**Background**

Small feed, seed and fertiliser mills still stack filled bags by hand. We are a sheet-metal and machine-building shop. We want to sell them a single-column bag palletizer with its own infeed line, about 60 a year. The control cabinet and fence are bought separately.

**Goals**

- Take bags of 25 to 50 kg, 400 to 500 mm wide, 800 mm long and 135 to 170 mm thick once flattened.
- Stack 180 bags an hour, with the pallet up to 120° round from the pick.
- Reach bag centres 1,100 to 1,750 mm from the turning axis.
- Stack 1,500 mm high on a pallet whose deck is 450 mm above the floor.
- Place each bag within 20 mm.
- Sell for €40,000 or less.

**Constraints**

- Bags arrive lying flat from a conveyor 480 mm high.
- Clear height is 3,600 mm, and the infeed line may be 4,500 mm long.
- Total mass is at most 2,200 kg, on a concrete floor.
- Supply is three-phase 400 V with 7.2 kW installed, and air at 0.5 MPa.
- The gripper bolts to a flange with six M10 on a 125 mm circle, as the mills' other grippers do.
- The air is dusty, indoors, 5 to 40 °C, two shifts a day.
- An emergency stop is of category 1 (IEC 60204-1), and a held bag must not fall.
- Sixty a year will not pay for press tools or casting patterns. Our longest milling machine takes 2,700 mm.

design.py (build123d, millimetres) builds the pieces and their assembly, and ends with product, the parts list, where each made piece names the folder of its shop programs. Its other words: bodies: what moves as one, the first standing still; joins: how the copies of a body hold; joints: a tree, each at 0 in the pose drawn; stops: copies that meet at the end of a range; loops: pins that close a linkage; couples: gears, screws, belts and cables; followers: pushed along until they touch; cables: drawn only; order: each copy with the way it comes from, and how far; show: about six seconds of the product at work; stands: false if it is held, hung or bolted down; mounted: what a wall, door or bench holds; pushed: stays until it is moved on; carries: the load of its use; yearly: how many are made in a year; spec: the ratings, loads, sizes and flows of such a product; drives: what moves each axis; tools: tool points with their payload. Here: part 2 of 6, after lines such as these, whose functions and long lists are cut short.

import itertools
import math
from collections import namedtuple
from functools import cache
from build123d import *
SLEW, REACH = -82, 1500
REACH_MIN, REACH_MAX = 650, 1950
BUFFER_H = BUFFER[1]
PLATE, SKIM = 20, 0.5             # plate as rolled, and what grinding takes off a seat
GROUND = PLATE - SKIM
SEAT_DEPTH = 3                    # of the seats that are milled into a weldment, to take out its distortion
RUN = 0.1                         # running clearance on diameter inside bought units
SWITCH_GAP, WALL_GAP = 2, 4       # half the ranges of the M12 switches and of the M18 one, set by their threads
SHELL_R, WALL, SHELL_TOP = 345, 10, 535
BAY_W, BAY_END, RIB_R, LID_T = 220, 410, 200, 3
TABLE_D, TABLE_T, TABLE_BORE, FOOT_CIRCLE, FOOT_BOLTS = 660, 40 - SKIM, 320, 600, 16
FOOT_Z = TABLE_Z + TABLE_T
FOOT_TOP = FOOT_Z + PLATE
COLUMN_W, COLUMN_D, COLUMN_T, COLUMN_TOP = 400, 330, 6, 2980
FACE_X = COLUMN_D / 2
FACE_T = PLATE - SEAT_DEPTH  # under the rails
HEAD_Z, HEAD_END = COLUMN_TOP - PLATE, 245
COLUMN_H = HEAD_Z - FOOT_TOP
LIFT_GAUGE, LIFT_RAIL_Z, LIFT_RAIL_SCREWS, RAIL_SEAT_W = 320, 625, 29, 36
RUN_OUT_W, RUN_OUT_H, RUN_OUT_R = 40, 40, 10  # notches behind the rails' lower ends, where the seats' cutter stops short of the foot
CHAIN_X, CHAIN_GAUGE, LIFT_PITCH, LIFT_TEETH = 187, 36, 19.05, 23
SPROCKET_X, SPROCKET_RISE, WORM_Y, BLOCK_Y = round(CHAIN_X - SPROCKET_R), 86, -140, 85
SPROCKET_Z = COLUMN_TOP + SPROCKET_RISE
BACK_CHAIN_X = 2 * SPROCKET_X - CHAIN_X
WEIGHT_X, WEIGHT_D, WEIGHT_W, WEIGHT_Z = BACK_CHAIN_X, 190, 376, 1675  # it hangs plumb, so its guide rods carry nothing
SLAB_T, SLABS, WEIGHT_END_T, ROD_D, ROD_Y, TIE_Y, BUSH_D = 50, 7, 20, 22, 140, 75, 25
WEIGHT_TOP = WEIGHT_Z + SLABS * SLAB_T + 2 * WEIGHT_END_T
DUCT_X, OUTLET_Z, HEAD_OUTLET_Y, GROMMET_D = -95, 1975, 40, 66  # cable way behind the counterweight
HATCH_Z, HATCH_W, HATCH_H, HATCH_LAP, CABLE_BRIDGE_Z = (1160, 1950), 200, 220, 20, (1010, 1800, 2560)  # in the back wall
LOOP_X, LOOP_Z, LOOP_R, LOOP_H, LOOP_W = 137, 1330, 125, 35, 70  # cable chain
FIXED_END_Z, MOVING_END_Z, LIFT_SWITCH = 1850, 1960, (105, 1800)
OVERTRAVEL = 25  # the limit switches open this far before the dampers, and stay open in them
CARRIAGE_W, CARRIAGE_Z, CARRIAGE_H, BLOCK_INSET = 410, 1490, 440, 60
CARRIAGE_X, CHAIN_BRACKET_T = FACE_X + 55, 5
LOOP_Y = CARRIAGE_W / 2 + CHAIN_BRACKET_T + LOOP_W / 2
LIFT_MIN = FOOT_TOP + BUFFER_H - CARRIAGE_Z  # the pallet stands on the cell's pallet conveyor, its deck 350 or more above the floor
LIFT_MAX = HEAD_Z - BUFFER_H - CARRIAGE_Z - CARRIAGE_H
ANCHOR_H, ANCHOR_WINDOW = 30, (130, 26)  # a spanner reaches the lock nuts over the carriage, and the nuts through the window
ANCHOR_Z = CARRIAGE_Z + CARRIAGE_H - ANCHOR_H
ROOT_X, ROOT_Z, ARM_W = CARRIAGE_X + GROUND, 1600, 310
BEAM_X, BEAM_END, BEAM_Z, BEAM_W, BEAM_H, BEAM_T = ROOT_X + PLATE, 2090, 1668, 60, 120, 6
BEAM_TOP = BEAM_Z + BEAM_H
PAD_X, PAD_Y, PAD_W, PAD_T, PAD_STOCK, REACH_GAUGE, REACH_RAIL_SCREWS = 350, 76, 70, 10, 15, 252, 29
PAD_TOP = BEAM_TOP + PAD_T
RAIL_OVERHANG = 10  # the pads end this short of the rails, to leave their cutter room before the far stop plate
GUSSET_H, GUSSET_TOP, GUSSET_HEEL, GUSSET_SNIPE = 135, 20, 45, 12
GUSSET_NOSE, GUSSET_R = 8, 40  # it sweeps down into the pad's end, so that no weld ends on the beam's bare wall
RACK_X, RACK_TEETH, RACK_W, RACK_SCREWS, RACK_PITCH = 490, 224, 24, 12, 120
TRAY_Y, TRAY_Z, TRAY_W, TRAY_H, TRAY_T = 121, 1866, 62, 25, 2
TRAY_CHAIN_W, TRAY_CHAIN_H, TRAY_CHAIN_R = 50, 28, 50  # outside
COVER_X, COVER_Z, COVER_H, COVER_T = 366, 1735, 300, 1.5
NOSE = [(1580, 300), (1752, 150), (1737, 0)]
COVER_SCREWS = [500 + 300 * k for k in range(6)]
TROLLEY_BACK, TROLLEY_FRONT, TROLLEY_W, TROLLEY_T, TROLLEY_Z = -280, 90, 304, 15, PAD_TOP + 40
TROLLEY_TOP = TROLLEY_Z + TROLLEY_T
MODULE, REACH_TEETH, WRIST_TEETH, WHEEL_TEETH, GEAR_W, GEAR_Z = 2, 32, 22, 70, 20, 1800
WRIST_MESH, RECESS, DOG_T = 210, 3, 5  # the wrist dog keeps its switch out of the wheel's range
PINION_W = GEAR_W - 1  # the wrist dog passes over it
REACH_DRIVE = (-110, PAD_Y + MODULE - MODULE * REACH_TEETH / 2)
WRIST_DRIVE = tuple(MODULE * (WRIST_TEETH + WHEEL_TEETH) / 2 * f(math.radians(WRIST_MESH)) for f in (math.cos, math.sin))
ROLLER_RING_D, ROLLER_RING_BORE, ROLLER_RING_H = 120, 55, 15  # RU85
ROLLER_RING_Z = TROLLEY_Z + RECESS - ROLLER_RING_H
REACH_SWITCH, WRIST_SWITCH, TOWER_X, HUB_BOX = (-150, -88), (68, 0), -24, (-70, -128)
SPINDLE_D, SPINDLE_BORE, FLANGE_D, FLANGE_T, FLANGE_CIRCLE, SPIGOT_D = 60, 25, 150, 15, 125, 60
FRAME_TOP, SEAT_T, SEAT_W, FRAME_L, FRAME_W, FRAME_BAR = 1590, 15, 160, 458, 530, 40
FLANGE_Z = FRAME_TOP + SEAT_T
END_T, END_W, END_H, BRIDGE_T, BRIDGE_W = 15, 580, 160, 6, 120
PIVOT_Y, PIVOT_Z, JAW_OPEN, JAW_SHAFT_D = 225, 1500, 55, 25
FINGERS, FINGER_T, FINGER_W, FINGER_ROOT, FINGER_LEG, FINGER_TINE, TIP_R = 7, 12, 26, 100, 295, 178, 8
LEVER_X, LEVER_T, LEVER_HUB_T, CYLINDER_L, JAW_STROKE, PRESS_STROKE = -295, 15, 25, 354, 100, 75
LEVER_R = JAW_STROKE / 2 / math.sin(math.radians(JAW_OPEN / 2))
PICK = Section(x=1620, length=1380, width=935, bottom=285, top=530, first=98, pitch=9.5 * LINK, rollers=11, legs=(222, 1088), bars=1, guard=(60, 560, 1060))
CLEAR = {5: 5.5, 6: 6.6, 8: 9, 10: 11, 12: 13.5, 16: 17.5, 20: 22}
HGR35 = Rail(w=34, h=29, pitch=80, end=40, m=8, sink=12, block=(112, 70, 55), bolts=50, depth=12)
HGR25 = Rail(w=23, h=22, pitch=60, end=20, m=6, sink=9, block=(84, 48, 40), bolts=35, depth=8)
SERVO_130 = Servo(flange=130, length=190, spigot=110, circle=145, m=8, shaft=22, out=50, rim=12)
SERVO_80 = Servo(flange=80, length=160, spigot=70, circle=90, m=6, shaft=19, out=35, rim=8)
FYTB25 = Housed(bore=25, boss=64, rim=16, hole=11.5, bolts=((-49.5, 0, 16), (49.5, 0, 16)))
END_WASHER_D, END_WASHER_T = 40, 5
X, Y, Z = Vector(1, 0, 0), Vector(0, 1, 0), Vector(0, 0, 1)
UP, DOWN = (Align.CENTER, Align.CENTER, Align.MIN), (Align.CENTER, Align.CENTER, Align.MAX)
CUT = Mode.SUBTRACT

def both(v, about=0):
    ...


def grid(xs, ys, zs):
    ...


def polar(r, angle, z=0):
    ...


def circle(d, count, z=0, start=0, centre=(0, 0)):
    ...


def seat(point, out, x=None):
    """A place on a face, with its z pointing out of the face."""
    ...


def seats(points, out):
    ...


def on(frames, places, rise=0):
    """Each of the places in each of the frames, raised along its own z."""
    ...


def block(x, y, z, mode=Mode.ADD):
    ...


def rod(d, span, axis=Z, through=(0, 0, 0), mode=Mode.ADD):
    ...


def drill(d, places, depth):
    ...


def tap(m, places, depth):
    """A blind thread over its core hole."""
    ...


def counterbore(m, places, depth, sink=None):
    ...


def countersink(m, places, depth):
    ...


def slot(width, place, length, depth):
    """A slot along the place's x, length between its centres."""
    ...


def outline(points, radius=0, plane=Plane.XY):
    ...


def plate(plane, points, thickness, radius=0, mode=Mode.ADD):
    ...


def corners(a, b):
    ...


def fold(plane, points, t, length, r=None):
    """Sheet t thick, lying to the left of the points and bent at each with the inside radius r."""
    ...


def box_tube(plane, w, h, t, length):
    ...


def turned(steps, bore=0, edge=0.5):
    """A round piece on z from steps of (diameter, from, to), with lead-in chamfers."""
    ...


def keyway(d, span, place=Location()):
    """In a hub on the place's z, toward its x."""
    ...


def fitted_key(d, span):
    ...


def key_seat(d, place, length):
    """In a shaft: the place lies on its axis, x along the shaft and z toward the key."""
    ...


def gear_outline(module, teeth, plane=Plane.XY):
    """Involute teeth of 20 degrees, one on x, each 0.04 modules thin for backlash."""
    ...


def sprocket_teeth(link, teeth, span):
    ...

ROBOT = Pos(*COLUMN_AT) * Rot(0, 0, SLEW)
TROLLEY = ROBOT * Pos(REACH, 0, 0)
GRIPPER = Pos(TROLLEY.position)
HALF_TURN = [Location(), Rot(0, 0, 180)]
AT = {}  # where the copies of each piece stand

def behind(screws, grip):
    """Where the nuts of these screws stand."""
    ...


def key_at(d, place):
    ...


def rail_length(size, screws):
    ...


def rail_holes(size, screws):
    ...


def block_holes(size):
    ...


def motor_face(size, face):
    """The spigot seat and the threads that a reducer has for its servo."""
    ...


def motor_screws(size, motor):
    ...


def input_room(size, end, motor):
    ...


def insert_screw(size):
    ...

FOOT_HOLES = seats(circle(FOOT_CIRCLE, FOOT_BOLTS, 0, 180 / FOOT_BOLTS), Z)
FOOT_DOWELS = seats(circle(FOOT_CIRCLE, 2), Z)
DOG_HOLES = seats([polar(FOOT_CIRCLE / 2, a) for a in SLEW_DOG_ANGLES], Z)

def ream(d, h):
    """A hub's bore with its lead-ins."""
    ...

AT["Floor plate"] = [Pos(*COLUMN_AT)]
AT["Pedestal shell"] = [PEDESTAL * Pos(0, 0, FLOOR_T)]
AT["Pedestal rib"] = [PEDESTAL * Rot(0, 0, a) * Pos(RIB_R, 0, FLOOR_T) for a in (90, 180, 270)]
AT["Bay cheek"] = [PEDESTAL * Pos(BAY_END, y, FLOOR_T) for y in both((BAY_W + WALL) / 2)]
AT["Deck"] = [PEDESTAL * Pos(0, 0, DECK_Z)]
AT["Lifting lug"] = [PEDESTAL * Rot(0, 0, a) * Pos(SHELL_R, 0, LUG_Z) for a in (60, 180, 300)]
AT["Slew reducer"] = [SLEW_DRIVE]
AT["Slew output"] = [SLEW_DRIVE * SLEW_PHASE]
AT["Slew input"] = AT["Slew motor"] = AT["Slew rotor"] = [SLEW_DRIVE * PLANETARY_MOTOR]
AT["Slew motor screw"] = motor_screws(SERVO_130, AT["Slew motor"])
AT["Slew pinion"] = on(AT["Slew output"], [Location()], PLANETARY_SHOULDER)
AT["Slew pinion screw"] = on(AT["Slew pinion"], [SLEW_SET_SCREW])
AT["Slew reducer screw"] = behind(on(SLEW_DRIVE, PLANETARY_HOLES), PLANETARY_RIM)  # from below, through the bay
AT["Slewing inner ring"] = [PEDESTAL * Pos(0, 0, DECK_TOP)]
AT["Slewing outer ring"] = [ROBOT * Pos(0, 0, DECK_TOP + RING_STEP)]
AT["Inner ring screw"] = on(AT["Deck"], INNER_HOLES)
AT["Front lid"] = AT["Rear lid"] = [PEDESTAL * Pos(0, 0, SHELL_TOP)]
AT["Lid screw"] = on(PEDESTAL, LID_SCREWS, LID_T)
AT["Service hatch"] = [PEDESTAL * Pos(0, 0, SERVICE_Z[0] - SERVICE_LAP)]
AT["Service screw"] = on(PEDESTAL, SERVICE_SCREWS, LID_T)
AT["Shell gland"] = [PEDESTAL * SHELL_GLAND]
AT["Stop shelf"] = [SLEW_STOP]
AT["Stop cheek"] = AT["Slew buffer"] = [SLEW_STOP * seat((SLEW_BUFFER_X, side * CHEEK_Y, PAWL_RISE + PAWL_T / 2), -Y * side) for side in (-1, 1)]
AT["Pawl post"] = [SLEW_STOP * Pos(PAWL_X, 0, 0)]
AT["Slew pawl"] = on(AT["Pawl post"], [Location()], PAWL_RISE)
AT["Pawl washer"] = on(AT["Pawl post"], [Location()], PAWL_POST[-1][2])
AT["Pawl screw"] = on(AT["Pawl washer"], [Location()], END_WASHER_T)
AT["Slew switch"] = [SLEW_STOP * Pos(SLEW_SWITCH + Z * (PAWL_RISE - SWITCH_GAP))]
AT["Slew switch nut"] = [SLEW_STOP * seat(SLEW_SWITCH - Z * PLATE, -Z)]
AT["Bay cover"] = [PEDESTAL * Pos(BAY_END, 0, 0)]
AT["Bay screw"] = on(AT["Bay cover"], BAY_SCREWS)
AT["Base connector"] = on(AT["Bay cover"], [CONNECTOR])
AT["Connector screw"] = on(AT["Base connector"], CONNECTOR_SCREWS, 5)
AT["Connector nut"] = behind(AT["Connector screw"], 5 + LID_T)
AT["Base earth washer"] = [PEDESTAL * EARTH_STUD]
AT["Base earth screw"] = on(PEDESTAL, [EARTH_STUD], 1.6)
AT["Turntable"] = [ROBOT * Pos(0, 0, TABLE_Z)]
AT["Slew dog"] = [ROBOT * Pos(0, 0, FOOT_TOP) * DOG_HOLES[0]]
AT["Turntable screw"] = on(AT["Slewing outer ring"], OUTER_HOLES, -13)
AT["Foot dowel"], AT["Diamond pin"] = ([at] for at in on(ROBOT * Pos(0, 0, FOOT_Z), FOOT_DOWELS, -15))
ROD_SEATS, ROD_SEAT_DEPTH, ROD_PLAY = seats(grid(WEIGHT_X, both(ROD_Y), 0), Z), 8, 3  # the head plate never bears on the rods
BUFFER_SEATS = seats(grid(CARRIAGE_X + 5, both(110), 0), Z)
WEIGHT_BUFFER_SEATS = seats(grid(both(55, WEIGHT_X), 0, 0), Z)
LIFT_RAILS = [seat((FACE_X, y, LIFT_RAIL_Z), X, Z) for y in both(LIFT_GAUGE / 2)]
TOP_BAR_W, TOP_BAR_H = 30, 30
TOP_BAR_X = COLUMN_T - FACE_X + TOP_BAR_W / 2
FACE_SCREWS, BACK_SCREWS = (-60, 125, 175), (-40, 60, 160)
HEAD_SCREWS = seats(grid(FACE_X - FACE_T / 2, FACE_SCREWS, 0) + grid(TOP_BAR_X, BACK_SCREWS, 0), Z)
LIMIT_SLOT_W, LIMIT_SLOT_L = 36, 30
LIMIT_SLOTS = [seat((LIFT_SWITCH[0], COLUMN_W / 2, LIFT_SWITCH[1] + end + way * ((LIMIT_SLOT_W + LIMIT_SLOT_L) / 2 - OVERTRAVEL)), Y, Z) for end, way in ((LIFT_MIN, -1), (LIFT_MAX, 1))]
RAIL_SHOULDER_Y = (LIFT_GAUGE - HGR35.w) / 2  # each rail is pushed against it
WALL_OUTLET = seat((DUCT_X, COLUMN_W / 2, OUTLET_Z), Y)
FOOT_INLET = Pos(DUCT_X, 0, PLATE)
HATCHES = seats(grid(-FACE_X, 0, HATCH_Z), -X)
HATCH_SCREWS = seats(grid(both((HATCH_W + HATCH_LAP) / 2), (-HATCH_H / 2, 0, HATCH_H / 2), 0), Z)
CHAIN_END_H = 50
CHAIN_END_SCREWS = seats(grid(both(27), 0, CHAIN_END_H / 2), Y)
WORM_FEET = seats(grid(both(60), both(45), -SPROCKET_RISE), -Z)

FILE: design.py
WORM_CENTRES, WORM_HALF = 75, 60
WORM_MOTOR = seat((-112, 0, WORM_CENTRES), X, Y)
BEARING_BLOCK_T, HUB_Y = 25, (-35, 40)
BLOCK_FEET = seats(grid(both(62), BEARING_BLOCK_T / 2, -SPROCKET_RISE), -Z)
WORM, BEARING_BLOCK = Pos(SPROCKET_X, WORM_Y, SPROCKET_Z), Pos(SPROCKET_X, BLOCK_Y, SPROCKET_Z)
SHAFT_BEARING = seat((0, 0, 0), -Y)
LIFT_AXIS = ROBOT * seat((SPROCKET_X, 0, SPROCKET_Z), Y, Z)
LIFT_SHAFT = [(27.98, WORM_Y - WORM_HALF + 5, WORM_Y + WORM_HALF), (38, WORM_Y + WORM_HALF, HUB_Y[0]), (29.98, HUB_Y[0], HUB_Y[1] + 2), (24.98, HUB_Y[1] + 2, BLOCK_Y)]
LIFT_KEYS, LONG_KEY = ((28, seat((0, 0, WORM_Y), X, Z)), (30, seat((0, 0, 5), X, Z))), 60
SPROCKET_SET_SCREW = seat((30, 0, 0), X)


@cache
def make_column_foot():
    top = Pos(0, 0, PLATE)
    with BuildPart() as p:
        rod(TABLE_D, (0, PLATE))
        drill(GROMMET_D, [FOOT_INLET], PLATE)
        drill(CLEAR[12], on(top, FOOT_HOLES), PLATE)
        drill(CLEAR[20], on(top, DOG_HOLES), PLATE)
        drill(10.02, on(top, FOOT_DOWELS), PLATE)
        drill(ROD_D + 0.5, on(top, ROD_SEATS), ROD_SEAT_DEPTH)
        drill(8, on(top, BUFFER_SEATS + WEIGHT_BUFFER_SEATS), PLATE)
    return p.part


@cache
def make_column_shell():
    x, y = FACE_X - FACE_T, COLUMN_W / 2
    with BuildPart() as p:
        fold(Plane.XY, [(x, y), (-FACE_X, y), (-FACE_X, -y), (x, -y)], COLUMN_T, COLUMN_H, 12)
        drill(GROMMET_D, on(Pos(0, 0, -FOOT_TOP), [WALL_OUTLET]), COLUMN_T)
        drill(6, on(Pos(0, 0, -FOOT_TOP), on(HATCHES, HATCH_SCREWS)), COLUMN_T)
        for place in on(Pos(0, 0, -FOOT_TOP), LIMIT_SLOTS):
            slot(LIMIT_SLOT_W, place, LIMIT_SLOT_L, COLUMN_T)
        for hatch in on(Pos(0, 0, -FOOT_TOP), HATCHES):  # to the counterweight's anchors and the cable ties
            plate(Plane(hatch), corners(both(HATCH_W / 2), both(HATCH_H / 2)), -COLUMN_T, 20, CUT)
    return p.part


@cache
def make_hatch():
    with BuildPart() as p:
        plate(Plane.XY, corners(both(HATCH_W / 2 + HATCH_LAP), both(HATCH_H / 2 + HATCH_LAP)), LID_T, 10)
        drill(CLEAR[6], on(Pos(0, 0, LID_T), HATCH_SCREWS), LID_T)
    return p.part


@cache
def make_cable_bridge():  # the cables are tied to it, clear of the counterweight
    x, t, (y0, y1), foot = DUCT_X - 21 + FACE_X - COLUMN_T, 3, (-50, 120), 25
    with BuildPart() as p:
        fold(Plane.XY, [(t, y0 - foot), (t, y0), (x, y0), (x, y1), (t, y1), (t, y1 + foot)], t, 25)
    return p.part


@cache
def make_column_face():
    with BuildPart() as p:
        block((-FACE_T, SEAT_DEPTH), both(COLUMN_W / 2), (0, COLUMN_H))
        for side in (-1, 1):
            block((0, SEAT_DEPTH), (side * RAIL_SHOULDER_Y, side * (RAIL_SHOULDER_Y + RAIL_SEAT_W)), (0, COLUMN_H), CUT)
            plate(Plane.YZ.offset(-FACE_T), corners(both(RUN_OUT_W / 2, side * (RAIL_SHOULDER_Y + RAIL_SEAT_W / 2)), both(RUN_OUT_H)), PLATE, RUN_OUT_R, CUT)
        drill(8, on(on(Pos(-FACE_X, 0, -FOOT_TOP), LIFT_RAILS), rail_holes(HGR35, LIFT_RAIL_SCREWS), -HGR35.h), PLATE)
        tap(8, seats(grid(-FACE_T / 2, FACE_SCREWS, COLUMN_H), Z), 18)
    return p.part


@cache
def make_top_bar():
    with BuildPart() as p:
        block(both(TOP_BAR_W / 2), both(COLUMN_W / 2 - 24), (-TOP_BAR_H, 0))
        drill(8, seats(grid(0, BACK_SCREWS, 0), Z), TOP_BAR_H)
    return p.part


@cache
def make_chain_pad():
    t = LOOP_Y - LOOP_W / 2 - COLUMN_W / 2
    with BuildPart() as p:
        plate(Plane.XZ, corners(both(45), (0, CHAIN_END_H)), t, 3)
        drill(5, CHAIN_END_SCREWS, t)
    return p.part


@cache
def make_head_plate():
    top = Pos(0, 0, PLATE)
    with BuildPart() as p:
        plate(Plane.XY, corners((-FACE_X, HEAD_END), both(COLUMN_W / 2)), PLATE, 10)
        for x in (CHAIN_X, BACK_CHAIN_X):
            slot(36, seat((x, 0, PLATE), Z, Y), CHAIN_GAUGE + 10, PLATE)
        drill(GROMMET_D, [top * Pos(DUCT_X, HEAD_OUTLET_Y)], PLATE)
        drill(CLEAR[8], on(top, HEAD_SCREWS), PLATE)
        drill(CLEAR[10], on(Pos(0, 0, -HEAD_Z), on(WORM, WORM_FEET) + on(BEARING_BLOCK, BLOCK_FEET), PLATE), PLATE)
        drill(8, on(top, BUFFER_SEATS), PLATE)
        drill(ROD_D + 0.5, on(Rot(180, 0, 0), ROD_SEATS), ROD_SEAT_DEPTH)
    return p.part


def worm_case(half, low, high, reach):
    """The ribbed box of a worm reducer, about its output axis y."""
    plate(Plane.XZ.offset(-half), corners(both(reach), (-low, high)), 2 * half, 8)
    for y in both(0.45 * half):
        for z in ((-0.6 * low, -0.05 * low), (0.1 * high, 0.5 * high)):
            block((reach - 10, reach), both(0.3 * half, y), z, CUT)
        for x in both(0.45 * reach):
            block(both(0.3 * reach, x), both(0.25 * half, y * 1.3), (high - 8, high), CUT)


@cache
def make_lift_gearbox():
    with BuildPart() as p:
        worm_case(WORM_HALF - 4, SPROCKET_RISE, 119, SPROCKET_RISE)
        plate(Plane(WORM_MOTOR), corners(both(65), both(65)), 26, 6)
        rod(52, (80, 89), X, (0, 0, WORM_CENTRES))
        rod(121 + RUN, both(14.1), Y, mode=CUT)
        rod(45 + RUN, both(WORM_HALF), Y, mode=CUT)
        drill(10, WORM_FEET, 22)
        motor_face(SERVO_130, WORM_MOTOR * Rot(180, 0, 0))
        input_room(SERVO_130, 170, WORM_MOTOR)
    return p.part


@cache
def make_lift_gearbox_cover():
    with BuildPart() as p:
        turned([(136, 0, 3)], 64)
    return p.part


@cache
def make_worm_wheel(bore, sleeve, wheel, half, rim):
    with BuildPart() as p:
        turned([(sleeve, -half, -rim), (wheel, -rim, rim), (sleeve, rim, half)], bore)
        keyway(bore, both(half))
    return p.part


@cache
def make_lift_shaft():
    with BuildPart() as p:
        turned(LIFT_SHAFT)
        for d, place in LIFT_KEYS:
            key_seat(d, place, LONG_KEY)
        tap(10, [seat((0, 0, LIFT_SHAFT[0][1]), -Z)], 20)
    return p.part


@cache
def make_lift_sprocket():
    with BuildPart() as p:
        rod(60, HUB_Y)
        for y in both(CHAIN_GAUGE / 2):
            sprocket_teeth(LIFT_PITCH, LIFT_TEETH, both(5.5, y))
        rod(30, HUB_Y, mode=CUT)
        keyway(30, HUB_Y)
        drill(8, [SPROCKET_SET_SCREW], 15)
    return p.part


@cache
def make_bearing_block():
    """Carries a self-aligning flange bearing, which finds the shaft's line in its bolt holes before it is tightened."""
    with BuildPart() as p:
        with BuildSketch(Plane.XZ):
            Polygon((-75, -SPROCKET_RISE), (75, -SPROCKET_RISE), (75, -10), polar(48, 45), polar(48, 135), (-75, -10), align=None)
            Circle(48)
        extrude(amount=-BEARING_BLOCK_T)
        rod(FYTB25.bore + 9, (0, BEARING_BLOCK_T), Y, mode=CUT)
        drill(CLEAR[10], on(SHAFT_BEARING, seats(FYTB25.bolts, Z), -FYTB25.rim), BEARING_BLOCK_T)
        tap(10, BLOCK_FEET, 20)
    return p.part


@cache
def make_end_washer():
    with BuildPart() as p:
        turned([(END_WASHER_D, 0, END_WASHER_T)], CLEAR[10], 0)
    return p.part


AT["Column foot"] = [ROBOT * Pos(0, 0, FOOT_Z)]
AT["Column shell"] = [ROBOT * Pos(0, 0, FOOT_TOP)]
AT["Column face"] = [ROBOT * Pos(FACE_X, 0, FOOT_TOP)]
AT["Top bar"] = [ROBOT * Pos(TOP_BAR_X, 0, HEAD_Z)]
AT["Chain pad"] = [ROBOT * Pos(LOOP_X - LOOP_R, LOOP_Y - LOOP_W / 2, FIXED_END_Z)]
AT["Foot screw"] = on(AT["Column foot"], FOOT_HOLES, PLATE)
AT["Lift rail"] = on(ROBOT, LIFT_RAILS)
AT["Lift rail screw"] = on(AT["Lift rail"], rail_holes(HGR35, LIFT_RAIL_SCREWS), -HGR35.sink)
AT["Wall grommet"] = [ROBOT * WALL_OUTLET]
AT["Foot grommet"] = on(AT["Column foot"], [FOOT_INLET])
AT["Cable bridge"] = [ROBOT * Pos(COLUMN_T - FACE_X, 0, z) for z in CABLE_BRIDGE_Z]
AT["Hatch"] = on(ROBOT, HATCHES)
AT["Hatch screw"] = on(AT["Hatch"], HATCH_SCREWS, LID_T)
AT["Lower buffer"] = on(AT["Column foot"], BUFFER_SEATS, PLATE)
AT["Weight buffer"] = on(AT["Column foot"], WEIGHT_BUFFER_SEATS, PLATE)
AT["Head plate"] = [ROBOT * Pos(0, 0, HEAD_Z)]
AT["Upper buffer"] = on(AT["Head plate"][0] * Rot(180, 0, 0), BUFFER_SEATS)
AT["Head grommet"] = [ROBOT * Pos(DUCT_X, HEAD_OUTLET_Y, COLUMN_TOP)]
AT["Head screw"] = on(AT["Head plate"], HEAD_SCREWS, PLATE)
AT["Lift gearbox"] = [ROBOT * WORM]
AT["Lift gearbox cover"] = on(AT["Lift gearbox"], [seat(Y * side * (WORM_HALF - 4), Y * side) for side in (-1, 1)])
AT["Lift output"] = [LIFT_AXIS * Pos(0, 0, WORM_Y)]
AT["Lift input"] = AT["Lift motor"] = AT["Lift rotor"] = on(AT["Lift gearbox"], [WORM_MOTOR])
AT["Lift motor screw"] = motor_screws(SERVO_130, AT["Lift motor"])
AT["Lift shaft"] = AT["Lift sprocket"] = [LIFT_AXIS]
AT["Lift key"] = [LIFT_AXIS * key_at(d, place) for d, place in LIFT_KEYS]
AT["Lift sprocket screw"] = [LIFT_AXIS * SPROCKET_SET_SCREW]
AT["Lift washer"] = [LIFT_AXIS * seat((0, 0, WORM_Y - WORM_HALF), -Z)]
AT["Lift washer screw"] = on(AT["Lift washer"], [Location()], END_WASHER_T)
AT["Bearing block"] = [ROBOT * BEARING_BLOCK]
AT["Shaft bearing inner"] = AT["Shaft bearing outer"] = on(AT["Bearing block"], [SHAFT_BEARING])
AT["Shaft bearing nut"] = on(AT["Shaft bearing outer"], seats(FYTB25.bolts, Z))
AT["Shaft bearing screw"] = behind(AT["Shaft bearing nut"], FYTB25.rim + BEARING_BLOCK_T)
AT["Shaft insert screw"] = on(AT["Shaft bearing inner"], [insert_screw(FYTB25)])
AT["Gearbox foot screw"] = on(AT["Lift gearbox"], WORM_FEET, PLATE)
AT["Block foot screw"] = on(AT["Bearing block"], BLOCK_FEET, PLATE)

# ---------------------------------------------------------------- counterweight
TIE_HOLES = seats(grid(0, both(TIE_Y), 0), Z)
BUSH_HOLES = seats(grid(0, both(ROD_Y), 0), Z)
WEIGHT_ANCHORS = seats(grid(0, both(CHAIN_GAUGE / 2), 0), Z)
WEIGHT, WEIGHT_H = ROBOT * Pos(WEIGHT_X, 0, WEIGHT_Z), WEIGHT_TOP - WEIGHT_Z
WEIGHT_STUD, CARRIAGE_STUD, EYE_Z = 65, 100, 18
ANCHOR_RISE = 44  # with chains of 117 links; takes up a pair of links


@cache
def make_weight_slab():
    with BuildPart() as p:
        plate(Plane.XY, corners(both(WEIGHT_D / 2), both(WEIGHT_W / 2)), SLAB_T, 15)
        drill(BUSH_D, on(Pos(0, 0, SLAB_T), BUSH_HOLES), SLAB_T)
        drill(CLEAR[16], on(Pos(0, 0, SLAB_T), TIE_HOLES), SLAB_T)
    return p.part


@cache
def make_weight_end():
    top = Pos(0, 0, WEIGHT_END_T)
    with BuildPart() as p:
        plate(Plane.XY, corners(both(WEIGHT_D / 2), both(WEIGHT_W / 2)), WEIGHT_END_T, 15)
        drill(BUSH_D, on(top, BUSH_HOLES), WEIGHT_END_T)
        drill(CLEAR[16], on(top, TIE_HOLES), WEIGHT_END_T)
        drill(12, on(top, WEIGHT_ANCHORS), WEIGHT_END_T)
    return p.part


@cache
def make_weight_bush():
    with BuildPart() as p:
        turned([(BUSH_D + 0.05, -WEIGHT_END_T, 0)], ROD_D + RUN, 0.4)
    return p.part


@cache
def make_guide_rod():
    with BuildPart() as p:
        rod(ROD_D, (0, COLUMN_H + 2 * ROD_SEAT_DEPTH - ROD_PLAY))
    return p.part


@cache
def make_chain_anchor(stud):
    with BuildPart() as p:
        rod(12, (-stud, 0))
        block(both(9), both(7.5), (0, EYE_Z))
        rod(18, both(7.5), Y, (0, 0, EYE_Z))
        rod(5.8, both(7.5), Y, (0, 0, EYE_Z), CUT)
    return p.part


WEIGHT_FACES = [WEIGHT * Rot(180, 0, 0), WEIGHT * Pos(0, 0, WEIGHT_H)]
AT["Guide rod"] = on(ROBOT * Pos(0, 0, FOOT_TOP), ROD_SEATS, -ROD_SEAT_DEPTH)
AT["Weight end"] = on(WEIGHT_FACES, [Location()], -WEIGHT_END_T)
AT["Weight slab"] = [WEIGHT * Pos(0, 0, WEIGHT_END_T + k * SLAB_T) for k in range(SLABS)]
AT["Weight bush"] = on(WEIGHT_FACES, BUSH_HOLES)
AT["Tie rod"] = on(WEIGHT_FACES[1], TIE_HOLES, 20)
AT["Tie nut"] = on(WEIGHT_FACES, TIE_HOLES)
AT["Weight anchor"] = on(WEIGHT_FACES[1], WEIGHT_ANCHORS, WEIGHT_STUD - WEIGHT_END_T + 2)
AT["Weight anchor nut"] = on(WEIGHT_FACES[1], WEIGHT_ANCHORS)

# ---------------------------------------------------------------- carriage and cable chain
CARRIAGE = Pos(CARRIAGE_X, 0, CARRIAGE_Z)
LIFT_BLOCKS = [seat((FACE_X, y, z), X, Z) for y in both(LIFT_GAUGE / 2) for z in (CARRIAGE_Z + BLOCK_INSET, CARRIAGE_Z + CARRIAGE_H - BLOCK_INSET)]
ROOT_SCREWS = seats(grid(ROOT_X, (-113, -85, 85, 113), CARRIAGE_Z + CARRIAGE_H - 25) + grid(ROOT_X, (-90, 0, 90), ROOT_Z + 25), X)
ROOT_DOWELS = seats(grid(ROOT_X, both(50), BEAM_Z + BEAM_H / 2), X)
ANCHOR_BLOCK = Pos(CARRIAGE_X, 0, ANCHOR_Z)
ANCHOR_SCREWS = seats(grid(0, both(48), ANCHOR_H / 2), X)
ANCHOR_HOLES = seats(grid(CHAIN_X - CARRIAGE_X, both(CHAIN_GAUGE / 2), ANCHOR_H), Z)
WINDOW = Plane(seat((ROOT_X, 0, ANCHOR_Z - ANCHOR_WINDOW[1] / 2 - 2), X))
BRACKET_SCREWS = seats(grid(CARRIAGE_X + PLATE / 2, CARRIAGE_W / 2, (1770, 1815)), Y)
MOVING_END = Pos(LOOP_X + LOOP_R, LOOP_Y - LOOP_W / 2, MOVING_END_Z)
ARM_EARTH = seat((-65, 0, -150), Y)
LOOP_LEGS = (FIXED_END_Z - LOOP_Z - LIFT_MAX / 2 - 5, MOVING_END_Z - LOOP_Z + LIFT_MIN / 2 - 5)  # what is always straight


def spanner_window(here, thickness):
    plate(Plane(here * WINDOW.location), corners(*(both(v / 2) for v in ANCHOR_WINDOW)), thickness, 8, CUT)


@cache
def make_carriage():
    here = CARRIAGE.inverse()
    with BuildPart() as p:
        plate(Plane.YZ, corners(both(CARRIAGE_W / 2), (0, CARRIAGE_H)), GROUND, 6)
        counterbore(8, on(on(here, LIFT_BLOCKS), block_holes(HGR35), GROUND), GROUND)
        counterbore(12, on(here * ANCHOR_BLOCK, ANCHOR_SCREWS, GROUND), GROUND, 12.5)
        drill(12, on(here, ROOT_SCREWS), GROUND)
        drill(10, on(here, ROOT_DOWELS), GROUND)
        tap(8, on(here, BRACKET_SCREWS), 14)
        spanner_window(here, -GROUND)
    return p.part


@cache
def make_anchor_block():
    with BuildPart() as p:
        block((-48, 0), both(66), (0, ANCHOR_H))
        tap(12, ANCHOR_SCREWS, 26)
        drill(CLEAR[12], ANCHOR_HOLES, ANCHOR_H)
    return p.part


@cache
def make_chain_bracket():
    here, (x, z), t = MOVING_END.inverse(), LIFT_SWITCH, CHAIN_BRACKET_T
    x, z = x - LOOP_X - LOOP_R, z - MOVING_END_Z
    with BuildPart() as p:
        plate(Plane.XZ, [(x - 20, z - 20), (-50, z - 50), (-10, z - 50), (40, -20), (40, CHAIN_END_H), (-45, CHAIN_END_H), (-60, z + 50), (x - 20, z + 20)], t, 6)
        drill(CLEAR[8], on(here, BRACKET_SCREWS, t), t)
        drill(5, [*CHAIN_END_SCREWS, ARM_EARTH], t)
        drill(18, [seat((x, 0, z), Y)], t)
    return p.part


@cache
def make_chain_end():
    with BuildPart() as p:
        block(both(LOOP_H / 2), (0, LOOP_W), (0, CHAIN_END_H))
        block(both(36), (0, 5), (8, CHAIN_END_H - 8))
        block(both(LOOP_H / 2 - 4), (6, LOOP_W - 6), (0, CHAIN_END_H), CUT)
        drill(CLEAR[5], on(Pos(0, 5, 0), CHAIN_END_SCREWS), 5)
    return p.part


@cache
def make_cable_chain(r, h, w, legs):
    """The bend of a cable chain; beyond it the two strands lengthen and shorten as the axis moves."""
    links = round(math.pi * r / (1.25 * h))
    pitch = math.pi * r / links
    pins = [Rot(0, 180 * k / links, 0) * Pos(r, 0, 0) for k in range(links + 1)]
    pins += [Pos(r, 0, pitch * k) for k in range(1, int(legs[1] / pitch - 0.5) + 1)]
    with BuildPart() as p:
        for height, y, mode in ((h, w / 2, Mode.ADD), (round(0.78 * h), w / 2 - 4, CUT)):
            with BuildSketch(Plane.XZ):
                Circle(r + height / 2)
                Circle(r - height / 2, mode=CUT)
                Rectangle(4 * r, 2 * r, align=UP[1:], mode=CUT)
                for x, leg in zip(both(r), legs):
                    with Locations((x, 0)):
                        Rectangle(height, leg, align=UP[1:])
            extrude(amount=y, both=True, mode=mode)
        with Locations(*pins):
            Box(h + 6, w - 8, round(0.45 * pitch), mode=CUT)
        drill(round(0.37 * h), on(pins, [seat(Y * side * w / 2, Y * side) for side in (-1, 1)]), 2)
    return p.part


AT["Lift block"] = on(ROBOT, LIFT_BLOCKS)
AT["Carriage"] = [ROBOT * CARRIAGE]
AT["Carriage screw"] = on(AT["Lift block"], block_holes(HGR35), GROUND - 9)
AT["Anchor block"] = [ROBOT * ANCHOR_BLOCK]
AT["Anchor block screw"] = on(AT["Anchor block"], ANCHOR_SCREWS, GROUND - 12.5)
AT["Carriage anchor"] = on(AT["Anchor block"], ANCHOR_HOLES, ANCHOR_RISE)
AT["Anchor lock nut"] = on(AT["Anchor block"], ANCHOR_HOLES)
AT["Anchor nut"] = on(AT["Anchor block"], [h * Pos(0, 0, -ANCHOR_H) * Rot(180, 0, 0) for h in ANCHOR_HOLES])
AT["Root dowel"] = on(ROBOT, ROOT_DOWELS, -15)
AT["Chain bracket"] = AT["Moving chain end"] = [ROBOT * MOVING_END]
AT["Chain bracket screw"] = on(ROBOT, BRACKET_SCREWS, CHAIN_BRACKET_T)
AT["Fixed chain end"] = AT["Chain pad"]
AT["Fixed end screw"] = on(AT["Fixed chain end"], CHAIN_END_SCREWS, 5)
AT["Moving end screw"] = on(AT["Moving chain end"], CHAIN_END_SCREWS, 5)
AT["Cable chain"] = [ROBOT * Pos(LOOP_X, LOOP_Y, LOOP_Z)]
AT["Lift switch"] = [ROBOT * seat((LIFT_SWITCH[0], COLUMN_W / 2 + WALL_GAP, LIFT_SWITCH[1]), -Y)]
AT["Lift switch nut"] = [ROBOT * seat((LIFT_SWITCH[0], LOOP_Y - LOOP_W / 2, LIFT_SWITCH[1]), Y)]
AT["Arm earth washer"] = on(AT["Chain bracket"], [ARM_EARTH])
AT["Arm earth screw"] = on(AT["Chain bracket"], [ARM_EARTH], 1)

# ---------------------------------------------------------------- arm
REACH_RAILS = [Pos(PAD_X, y, PAD_TOP) for y in both(REACH_GAUGE / 2)]
PAD_L = rail_length(HGR25, REACH_RAIL_SCREWS) - RAIL_OVERHANG
RACK = Pos(RACK_X, PAD_Y, PAD_TOP)
RACK_HOLES = seats(grid([44 + RACK_PITCH * k for k in range(RACK_SCREWS)], RACK_W - 8, 0), Z)
RIDGE_Y = (PAD_Y + RACK_W, (REACH_GAUGE - HGR25.w) / 2)  # rack and rail are pushed against it
# The reach's limit switch sees the right pad over the working stroke, and a notch in it beyond each end.
REACH_NOTCHES = [(end + REACH_SWITCH[0] - way * OVERTRAVEL - PAD_X, end + REACH_SWITCH[0] + way * 35 - PAD_X)[::way] for end, way in ((REACH_MIN, -1), (REACH_MAX, 1))]
REACH_NOTCH_Y, REACH_NOTCH_DEPTH = 1 - RIDGE_Y[0], 8
BEAM_PLUGS = seats(grid((640, 1640), BEAM_W / 2, 30), Y)
STOP_PLATES = [Pos(REACH_MIN + TROLLEY_BACK - BUFFER_H - WALL / 2, 0, BEAM_TOP), Pos(REACH_MAX + TROLLEY_FRONT + BUFFER_H + WALL / 2, 0, BEAM_TOP)]
STOP_BUFFER_Z, TRAY_END_X = TROLLEY_Z + TROLLEY_T / 2 - BEAM_TOP, 900
TRAY_SCREWS = [s * Pos(0, TRAY_Y, TRAY_Z + TRAY_T - BEAM_TOP) for s in STOP_PLATES]
TRAY = Pos(STOP_PLATES[0].position.X - 10, TRAY_Y, TRAY_Z)
TRAY_END_SCREWS = seats(grid(-32, both(10), 0), Z)
TRAY_BEND = Vector((REACH + REACH_MAX) / 2 + TOWER_X + 30, TRAY_Y, TRAY_Z + TRAY_T + TRAY_CHAIN_H / 2 + TRAY_CHAIN_R)
TRAY_LEGS = (5, TRAY_BEND.X + (REACH_MIN - REACH) / 2 - TRAY_END_X - 25)  # what is always straight


@cache
def make_arm_root():
    here = Pos(-ROOT_X, 0, -ROOT_Z)
    with BuildPart() as p:
        plate(Plane.YZ, corners(both(ARM_W / 2 + 8), (0, CARRIAGE_Z + CARRIAGE_H - ROOT_Z)), PLATE, 6)
        drill(CLEAR[12], on(here, ROOT_SCREWS, PLATE), PLATE)
        drill(10.02, on(here, ROOT_DOWELS, PLATE), PLATE)
        spanner_window(here, PLATE)
    return p.part


@cache
def make_arm_beam():
    with BuildPart() as p:
        box_tube(Plane.YZ, BEAM_W, BEAM_H, BEAM_T, BEAM_END - BEAM_X)
        drill(6, seats(grid([x - BEAM_X for x in COVER_SCREWS], BEAM_W / 2, 0), Y), BEAM_T)
        drill(8, BEAM_PLUGS, BEAM_T)  # vents for the coating oven, plugged where the cover leaves them bare
    return p.part


def make_pad(side):  # flat bar, milled for rail and rack once the arm is welded
    here = Pos(-PAD_X, 0, -BEAM_TOP)
    with BuildPart() as p:
        block((0, PAD_L), (side * PAD_Y, side * (PAD_Y + PAD_W)), (0, PAD_T))
        block((0, PAD_L), [side * y for y in RIDGE_Y], (PAD_T, PAD_T + SEAT_DEPTH))
        drill(6, on(here * REACH_RAILS[side > 0], rail_holes(HGR25, REACH_RAIL_SCREWS), -HGR25.h), PAD_T)
        if side > 0:
            drill(6, on(here * RACK, RACK_HOLES), PAD_T)
        else:
            for x in REACH_NOTCHES:
                plate(Plane.XY.offset(PAD_T - REACH_NOTCH_DEPTH), corners(x, (REACH_NOTCH_Y, 20 - PAD_Y)), PAD_T, 9, CUT)
    return p.part


@cache
def make_left_pad():
    return make_pad(1)


@cache
def make_right_pad():
    return make_pad(-1)


@cache
def make_arm_gusset():
    length = PAD_X - BEAM_X
    with BuildPart() as p:
        plate(Plane.XZ.offset(-WALL / 2), [(GUSSET_SNIPE, 0), (length, 0), (length, GUSSET_NOSE), (GUSSET_HEEL, GUSSET_NOSE), (GUSSET_TOP, GUSSET_H), (0, GUSSET_H), (0, GUSSET_SNIPE)], WALL)
        fillet(p.edges().filter_by(Axis.Y).sort_by_distance((GUSSET_HEEL, 0, GUSSET_NOSE))[0], GUSSET_R)
    return p.part


@cache
def make_stop_plate():
    inner, outer, top = ARM_W / 2 - BEAM_W, TRAY_Y + 16, TRAY_Z - BEAM_TOP
    ear = top - 24  # the guide blocks slide in below it
    with BuildPart() as p:
        plate(Plane.YZ.offset(-WALL / 2), [(-inner, -100), (inner, -100), (inner, ear), (outer, ear), (outer, top), (-outer, top), (-outer, ear), (-inner, ear)], WALL)
        drill(8, [seat((WALL / 2, 0, STOP_BUFFER_Z), X)], WALL)
        tap(5, [seat((0, TRAY_Y, top), Z)], 12)
    return p.part


@cache
def make_arm_end():
    with BuildPart() as p:
        plate(Plane.YZ, corners(both(ARM_W / 2 - 0.5), (0, BEAM_H + 10)), WALL, 6)
    return p.part


@cache
def make_rack():
    pitch, flank = math.pi * MODULE, MODULE * math.tan(math.radians(20))
    half = pitch / 4 - 0.02 * MODULE
    tooth = [(-half - 1.25 * flank, 2.25 * MODULE), (flank - half, 0), (half - flank, 0), (half + 1.25 * flank, 2.25 * MODULE)]
    teeth = [(pitch * (k + 0.5) + x, y) for k in range(RACK_TEETH) for x, y in tooth]
    length = pitch * RACK_TEETH
    with BuildPart() as p:
        plate(Plane.XY, [(0, 2.25 * MODULE), *teeth, (length, 2.25 * MODULE), (length, RACK_W), (0, RACK_W)], RACK_W)
        counterbore(6, on(Pos(0, 0, RACK_W), RACK_HOLES), RACK_W)
    return p.part


@cache
def make_cable_tray():
    y, here = TRAY_W / 2, TRAY.inverse()
    with BuildPart() as p:
        fold(Plane.YZ, [(-y, TRAY_H), (-y, 0), (y, 0), (y, TRAY_H)], TRAY_T, STOP_PLATES[1].position.X + 10 - TRAY.position.X)
        drill(CLEAR[5], on(here, TRAY_SCREWS), TRAY_T)
        drill(CLEAR[5], on(here * Pos(TRAY_END_X, TRAY_Y, TRAY_Z + TRAY_T), TRAY_END_SCREWS), TRAY_T)
    return p.part


@cache
def make_tray_chain_end():
    with BuildPart() as p:
        block((-20, 20), both(TRAY_CHAIN_W / 2), (0, TRAY_CHAIN_H))
        block((-42, -20), both(TRAY_CHAIN_W / 2), (0, 3))
        block((-20, 20), both(19), (3, TRAY_CHAIN_H - 3), CUT)
        drill(CLEAR[5], on(Pos(0, 0, 3), TRAY_END_SCREWS), 3)
    return p.part


@cache
def make_cover_side():
    ears = [(x - COVER_X, BEAM_Z + BEAM_H / 2 - COVER_Z) for x in COVER_SCREWS]
    with BuildPart() as p:
        with BuildSketch(Plane.XZ.offset(-COVER_T / 2)):
            Polygon((0, 0), *NOSE[::-1], (0, COVER_H), align=None)
            with Locations(*ears):
                Circle(11)
                Circle(CLEAR[6] / 2, mode=CUT)
        extrude(amount=COVER_T)
    return p.part


@cache
def make_cover_roof():
    with BuildPart() as p:
        fold(Plane.XZ.offset(-ARM_W / 2), [*NOSE[::-1], (0, COVER_H)], COVER_T, ARM_W, 2)
    return p.part


AT["Arm root"] = [ROBOT * Pos(ROOT_X, 0, ROOT_Z)]
AT["Root screw"] = on(ROBOT, ROOT_SCREWS, PLATE)
AT["Arm beam"] = [ROBOT * Pos(BEAM_X, 0, BEAM_Z + BEAM_H / 2) * Rot(a, 0, 0) * Pos(0, (ARM_W - BEAM_W) / 2, 0) for a in (180, 0)]
AT["Left pad"] = AT["Right pad"] = [ROBOT * Pos(PAD_X, 0, BEAM_TOP)]
AT["Arm gusset"] = [ROBOT * Pos(BEAM_X, y, BEAM_TOP) for y in both(ARM_W / 2 - 2 * BEAM_T - WALL / 2)]
AT["Stop plate"] = on(ROBOT, STOP_PLATES)
AT["Arm end"] = [ROBOT * Pos(BEAM_END, 0, BEAM_Z)]
AT["Reach buffer"] = [s * seat((way * WALL / 2, 0, STOP_BUFFER_Z), X * way) for s, way in zip(AT["Stop plate"], (1, -1))]
AT["Reach rail"] = on(ROBOT, REACH_RAILS)
AT["Reach rail screw"] = on(AT["Reach rail"], rail_holes(HGR25, REACH_RAIL_SCREWS), -HGR25.sink)
AT["Rack"] = [ROBOT * RACK]
AT["Rack screw"] = on(AT["Rack"], RACK_HOLES, RACK_W - 7)
AT["Cable tray"] = [ROBOT * TRAY]
AT["Tray screw"] = on(ROBOT, TRAY_SCREWS)
AT["Tray chain end"] = [ROBOT * Pos(TRAY_END_X, TRAY_Y, TRAY_Z + TRAY_T)]
AT["Tray end screw"] = on(AT["Tray chain end"], TRAY_END_SCREWS, 3)
AT["Tray end nut"] = behind(AT["Tray end screw"], 3 + TRAY_T)
AT["Tray chain"] = [ROBOT * seat(TRAY_BEND, -X, -Z)]
AT["Cover roof"] = [ROBOT * Pos(COVER_X, 0, COVER_Z)]
AT["Cover side"] = on(AT["Cover roof"], [Pos(0, y, 0) for y in both((ARM_W + COVER_T) / 2)])
AT["Cover screw"] = on(AT["Arm beam"], seats(grid([x - BEAM_X for x in COVER_SCREWS], BEAM_W / 2, 0), Y), COVER_T)
AT["Beam plug"] = on(AT["Arm beam"][0], BEAM_PLUGS)

# ---------------------------------------------------------------- trolley and wrist
REACH_BLOCKS = [Pos(x, y, PAD_TOP) for y in both(REACH_GAUGE / 2) for x in (TROLLEY_BACK + 45, TROLLEY_FRONT - 45)]
ANGLE_HOLES = seats(circle(70, 4, 0, 45), -Z)
ANGLE_SPIGOT, ANGLE_SHAFT, ANGLE_PASSAGE, WRIST_PASSAGE = 60, 20, 44, 86
ANGLE_MOTOR = seat((-75, 0, 90), X, Z)
PINION_HUB_D, PINION_H, PINION_WASHER_T = 38, 36, 3
ANGLE_SHOULDER = GEAR_Z + PINION_H - TROLLEY_TOP
ANGLE_END = seat((0, 0, ANGLE_SHOULDER - 35), -Z)  # centre thread DIN 332 M6
PINION_SET_SCREW = seat((PINION_HUB_D / 2, 0, 28), X)
RING_INNER_HOLES, RING_OUTER_HOLES = seats(circle(65, 8), Z), seats(circle(105, 8), -Z)  # RU85: tapped M5 and unused; counterbored
CAP_HOLES, SPINDLE_CAP_T, GEAR_DOWEL = seats(circle(41, 6), Z), 8, Pos(33.5, 0, 0)  # the cap clamps inner ring and gear to the spindle's shoulder
WRIST_DOG, WRIST_DOG_SCREWS = Rot(0, 0, SLEW) * Pos(0, 0, GEAR_W), seats(grid(52, both(6.5), 0), Z)
BLOCK_SINK = 6.2
TOWER, TOWER_H = Pos(TOWER_X, TRAY_Y, TROLLEY_TOP), TRAY_Z + TRAY_T + 2 * TRAY_CHAIN_R - TROLLEY_TOP
TOWER_SCREWS = seats(grid(both(13, -12), 66 - TRAY_Y, 0), Z)
HUB_BOX_SCREWS = seats(grid(both(46), 0, 0), Z)
FLANGE_HOLES = seats(circle(FLANGE_CIRCLE, 6, 0, 30), Z)
FLANGE_DOWEL = Pos(FLANGE_CIRCLE / 2, 0, 0)
SPINDLE_L, SPINDLE_STUB = GEAR_Z - FLANGE_Z - FLANGE_T, 50
SPINDLE = [(SPINDLE_STUB - 0.05, -12, 0), (SPINDLE_D, 0, SPINDLE_L - 30), (78, SPINDLE_L - 30, SPINDLE_L),
           (ROLLER_RING_BORE - 0.02, SPINDLE_L, SPINDLE_L + ROLLER_RING_Z + ROLLER_RING_H - GEAR_Z - 0.5)]


@cache
def make_trolley_plate():
    top, t = Pos(0, 0, TROLLEY_T), TROLLEY_T
    with BuildPart() as p:
        plate(Plane.XY, corners((TROLLEY_BACK, TROLLEY_FRONT), both(TROLLEY_W / 2)), t, 8)
        rod(WRIST_PASSAGE, (0, t), mode=CUT)
        rod(ROLLER_RING_D, (0, RECESS), mode=CUT)
        drill(5, RING_OUTER_HOLES, t)
        for drive in (REACH_DRIVE, WRIST_DRIVE):
            drill(ANGLE_PASSAGE, [top * Pos(*drive)], t)
            drill(ANGLE_SPIGOT, [top * Pos(*drive)], 3.5)
            counterbore(6, on(Pos(*drive), ANGLE_HOLES), t, 9.2)
        counterbore(6, on(on(Pos(0, 0, -TROLLEY_Z), REACH_BLOCKS), block_holes(HGR25), t), t, BLOCK_SINK)
        drill(12, [top * Pos(*REACH_SWITCH), top * Pos(*WRIST_SWITCH)], t)
        drill(6, on(Pos(TOWER_X, TRAY_Y, t), TOWER_SCREWS), t)
        drill(5, on(top * Pos(*HUB_BOX), HUB_BOX_SCREWS), t)
    return p.part


@cache
def make_angle_reducer():
    with BuildPart() as p:
        turned([(ANGLE_SPIGOT - 0.02, -3, 0), (82, 0, 50)])
        plate(Plane.XY.offset(48), corners(both(42), both(42)), 84, 6)
        plate(Plane(ANGLE_MOTOR), corners(both(40), both(40)), 45, 6)
        rod(52 + RUN, (15.9, 44.1), mode=CUT)
        rod(28 + RUN, (-3, 110.1), mode=CUT)
        drill(6, ANGLE_HOLES, 14)
        motor_face(SERVO_80, ANGLE_MOTOR * Rot(180, 0, 0))
        input_room(SERVO_80, 62, ANGLE_MOTOR)
    return p.part


@cache
def make_angle_output():
    end = ANGLE_END.position.Z
    with BuildPart() as p:
        turned([(ANGLE_SHAFT, end, ANGLE_SHOULDER), (28, ANGLE_SHOULDER, 16), (52, 16, 44), (28, 44, 110)])
        fitted_key(ANGLE_SHAFT, (end + 2, ANGLE_SHOULDER - 2))
        drill(6, [ANGLE_END], 16)
    return p.part


@cache
def make_pinion_washer():
    with BuildPart() as p:
        turned([(28, 0, PINION_WASHER_T)], CLEAR[6], 0)
    return p.part


def make_pinion(teeth):
    with BuildPart() as p:
        extrude(gear_outline(MODULE, teeth), PINION_W, dir=Z)
        rod(PINION_HUB_D, (PINION_W, PINION_H))
        ream(ANGLE_SHAFT, PINION_H)
        keyway(ANGLE_SHAFT, (0, PINION_H))
        drill(6, [PINION_SET_SCREW], 10)
    return p.part


@cache
def make_reach_pinion():
    return make_pinion(REACH_TEETH)


@cache
def make_wrist_pinion():
    return make_pinion(WRIST_TEETH)


@cache
def make_wrist_gear():
    h = ROLLER_RING_Z - GEAR_Z
    with BuildPart() as p:
        extrude(gear_outline(MODULE, WHEEL_TEETH), GEAR_W, dir=Z)
        rod(78, (GEAR_W, h))
        ream(ROLLER_RING_BORE, h)
        drill(6.02, [GEAR_DOWEL * Pos(0, 0, h)], h)
        tap(5, on(WRIST_DOG, WRIST_DOG_SCREWS), 9)
    return p.part


@cache
def make_wrist_dog():
    """Reaches out over the wheel's teeth, under the home switch."""
    with BuildPart() as p:
        plate(Plane.XY, [(43, -15), (55, -15), (71.5, -7), (71.5, 7), (55, 15), (43, 15)], DOG_T, 2)
        countersink(5, on(Pos(0, 0, DOG_T), WRIST_DOG_SCREWS), DOG_T)  # the heads pass under the wrist bearing
    return p.part


@cache
def make_roller_ring(outer):
    h, play = ROLLER_RING_H, RUN / 2 * outer
    track = [(41 + play, 0), (41 + play, h / 2 - 3), (44 + play, h / 2), (41 + play, h / 2 + 3), (41 + play, h)]
    r = (ROLLER_RING_D if outer else ROLLER_RING_BORE) / 2
    with BuildPart() as p:
        revolve(outline([*track, (r, h), (r, 0)], plane=Plane.XZ), Axis.Z)
        if outer:
            drill(CLEAR[5], RING_OUTER_HOLES, h)
            drill(9.5, RING_OUTER_HOLES, 5.5)
        else:
            drill(5, on(Pos(0, 0, h), RING_INNER_HOLES), h)
    return p.part


@cache
def make_spindle():
    with BuildPart() as p:
        turned(SPINDLE, SPINDLE_BORE)
        tap(6, on(Pos(0, 0, SPINDLE[-1][2]), CAP_HOLES), 15)
        drill(6, [GEAR_DOWEL * Pos(0, 0, SPINDLE_L)], 31)
    return p.part


@cache
def make_spindle_cap():
    with BuildPart() as p:
        turned([(76, 0, SPINDLE_CAP_T)], SPINDLE_BORE + 1, 0)
        drill(CLEAR[6], on(Pos(0, 0, SPINDLE_CAP_T), CAP_HOLES), SPINDLE_CAP_T)
    return p.part


@cache
def make_tool_flange():
    with BuildPart() as p:
        turned([(SPIGOT_D - 0.04, -6, 0), (FLANGE_D - 2, 0, FLANGE_T)], SPINDLE_STUB)
        drill(CLEAR[10], on(Pos(0, 0, FLANGE_T), FLANGE_HOLES), FLANGE_T)
        drill(8.02, [FLANGE_DOWEL * Pos(0, 0, FLANGE_T)], FLANGE_T)
    return p.part


@cache
def make_chain_tower():
    t, y = 3, -TRAY_W / 2 - 3
    with BuildPart() as p:
        fold(Plane.YZ.offset(-42), [(y - 38, 0), (y, 0), (y, TOWER_H - t), (TRAY_CHAIN_W / 2, TOWER_H - t)], t, 62)
        drill(CLEAR[6], on(Pos(0, 0, t), TOWER_SCREWS), t)
        drill(CLEAR[5], on(Pos(0, 0, TOWER_H), TRAY_END_SCREWS), t)
    return p.part


@cache
def make_sensor_box():
    with BuildPart() as p:
        plate(Plane.XY, corners(both(54), both(15)), 6, 4)
        block(both(38), both(15), (6, 20))
        for x in (-27, -9, 9, 27):  # keyed M12 sockets
            rod(14, (20, 30), through=(x, 0, 0))
        drill(CLEAR[5], on(Pos(0, 0, 6), HUB_BOX_SCREWS), 6)
    return p.part


REACH_PHASE = 90 + math.degrees((REACH + REACH_DRIVE[0] - RACK_X) / (MODULE * REACH_TEETH / 2))
WRIST_PHASE = WRIST_MESH + 180 + 180 / WRIST_TEETH + (WRIST_MESH + SLEW) * WHEEL_TEETH / WRIST_TEETH
AT["Reach block"] = on(TROLLEY, REACH_BLOCKS)
AT["Trolley plate"] = [TROLLEY * Pos(0, 0, TROLLEY_Z)]
AT["Trolley screw"] = on(AT["Reach block"], block_holes(HGR25), TROLLEY_T - BLOCK_SINK)
for axis, drive, phase in (("Reach", REACH_DRIVE, REACH_PHASE), ("Wrist", WRIST_DRIVE, WRIST_PHASE)):
    AT[f"{axis} reducer"] = [TROLLEY * Pos(*drive, TROLLEY_TOP)]
    AT[f"{axis} output"] = on(AT[f"{axis} reducer"], [Rot(0, 0, phase)])
    AT[f"{axis} input"] = AT[f"{axis} motor"] = AT[f"{axis} rotor"] = on(AT[f"{axis} reducer"], [ANGLE_MOTOR])
    AT[f"{axis} motor screw"] = motor_screws(SERVO_80, AT[f"{axis} motor"])
    AT[f"{axis} reducer screw"] = on(AT[f"{axis} reducer"], ANGLE_HOLES, TROLLEY_T - 9.2)
    AT[f"{axis} pinion"] = [TROLLEY * Pos(*drive, GEAR_Z) * Rot(0, 0, phase)]
    AT[f"{axis} pinion screw"] = on(AT[f"{axis} pinion"], [PINION_SET_SCREW], -0.5)
AT["Pinion washer"] = behind(AT["Reach pinion"] + AT["Wrist pinion"], 0)
AT["Pinion end screw"] = on(AT["Pinion washer"], [Location()], PINION_WASHER_T)
AT["Wrist outer ring"] = [TROLLEY * Pos(0, 0, ROLLER_RING_Z)]
AT["Wrist inner ring"] = [GRIPPER * Pos(0, 0, ROLLER_RING_Z)]
AT["Wrist bearing screw"] = on(AT["Wrist outer ring"], RING_OUTER_HOLES, -5.5)
AT["Spindle cap"] = on(AT["Wrist inner ring"], [Location()], ROLLER_RING_H)
AT["Spindle screw"] = on(AT["Spindle cap"], CAP_HOLES, SPINDLE_CAP_T)
AT["Wrist gear"] = [GRIPPER * Pos(0, 0, GEAR_Z)]
AT["Gear dowel"] = on(AT["Wrist gear"], [GEAR_DOWEL], -10)
AT["Wrist dog"] = on(AT["Wrist gear"], [WRIST_DOG])
AT["Wrist dog screw"] = on(AT["Wrist dog"], WRIST_DOG_SCREWS, DOG_T)
AT["Spindle"] = [GRIPPER * Pos(0, 0, FLANGE_Z + FLANGE_T)]
AT["Tool flange"] = [GRIPPER * Pos(0, 0, FLANGE_Z)]
AT["Trolley switch"] = [TROLLEY * seat((*REACH_SWITCH, PAD_TOP + SWITCH_GAP), -Z), TROLLEY * seat((*WRIST_SWITCH, GEAR_Z + GEAR_W + DOG_T + SWITCH_GAP), -Z)]
AT["Trolley switch nut"] = [TROLLEY * Pos(*at, TROLLEY_TOP) for at in (REACH_SWITCH, WRIST_SWITCH)]
AT["Chain tower"] = [TROLLEY * TOWER]
AT["Tower screw"] = on(AT["Chain tower"], TOWER_SCREWS, 3)
AT["Tower chain end"] = on(AT["Chain tower"], [Location()], TOWER_H)
AT["Tower end screw"] = on(AT["Tower chain end"], TRAY_END_SCREWS, 3)
AT["Tower end nut"] = behind(AT["Tower end screw"], 6)
AT["Sensor box"] = [TROLLEY * Pos(*HUB_BOX, TROLLEY_TOP)]
AT["Sensor box screw"] = on(AT["Sensor box"], HUB_BOX_SCREWS, 6)

# ---------------------------------------------------------------- gripper
SIDES = on(GRIPPER, HALF_TURN)
BAR_Y, BAR_Z = (FRAME_W - FRAME_BAR) / 2, FRAME_TOP - FRAME_BAR
SEAT_SCREWS, BRIDGE_SCREWS = seats(grid(both(60), 0, FRAME_BAR), Z), seats(grid(both(35), 0, 0), -Z)
BAR_END_SCREWS = seats(grid(-FRAME_L / 2, both(11), 26), -X)
VALVE_SCREWS = seats(grid(both(62), 0, 0), Z)
FRAME_BARS = [Pos(0, y, BAR_Z) for y in both(BAR_Y)]
END_PLATE = Pos(-FRAME_L / 2, 0, PIVOT_Z)
JAW_BEARINGS = [seat((-END_T, y, 0), -X, Z) for y in both(PIVOT_Y)]
PIN_Y, PIN_Z = PIVOT_Y - JAW_STROKE / 2, LEVER_R * math.cos(math.radians(JAW_OPEN / 2))
SLEEVE, EYE_W = seat((-END_T, PIN_Y - CYLINDER_L, PIN_Z), -X), 40  # ISO 15552 MP4 eye for bore 63: 16 x 40
CLEVIS_W = 32  # ISO 8140, M16 x 1.5
SLEEVE_L = -LEVER_X - FRAME_L / 2 - END_T + EYE_W / 2 + RUN
PIVOT_SLEEVE = [(38, 0, SLEEVE_L - EYE_W - 2 * RUN), (15.94, SLEEVE_L - EYE_W - 2 * RUN, SLEEVE_L)]
JAWS = on(SIDES, [Pos(0, PIVOT_Y, PIVOT_Z) * Rot(JAW_OPEN, 0, 0)])
FINGER_X = [(k - FINGERS // 2) * PICK.pitch for k in range(FINGERS)]
SWING_X = both(1.5 * PICK.pitch)
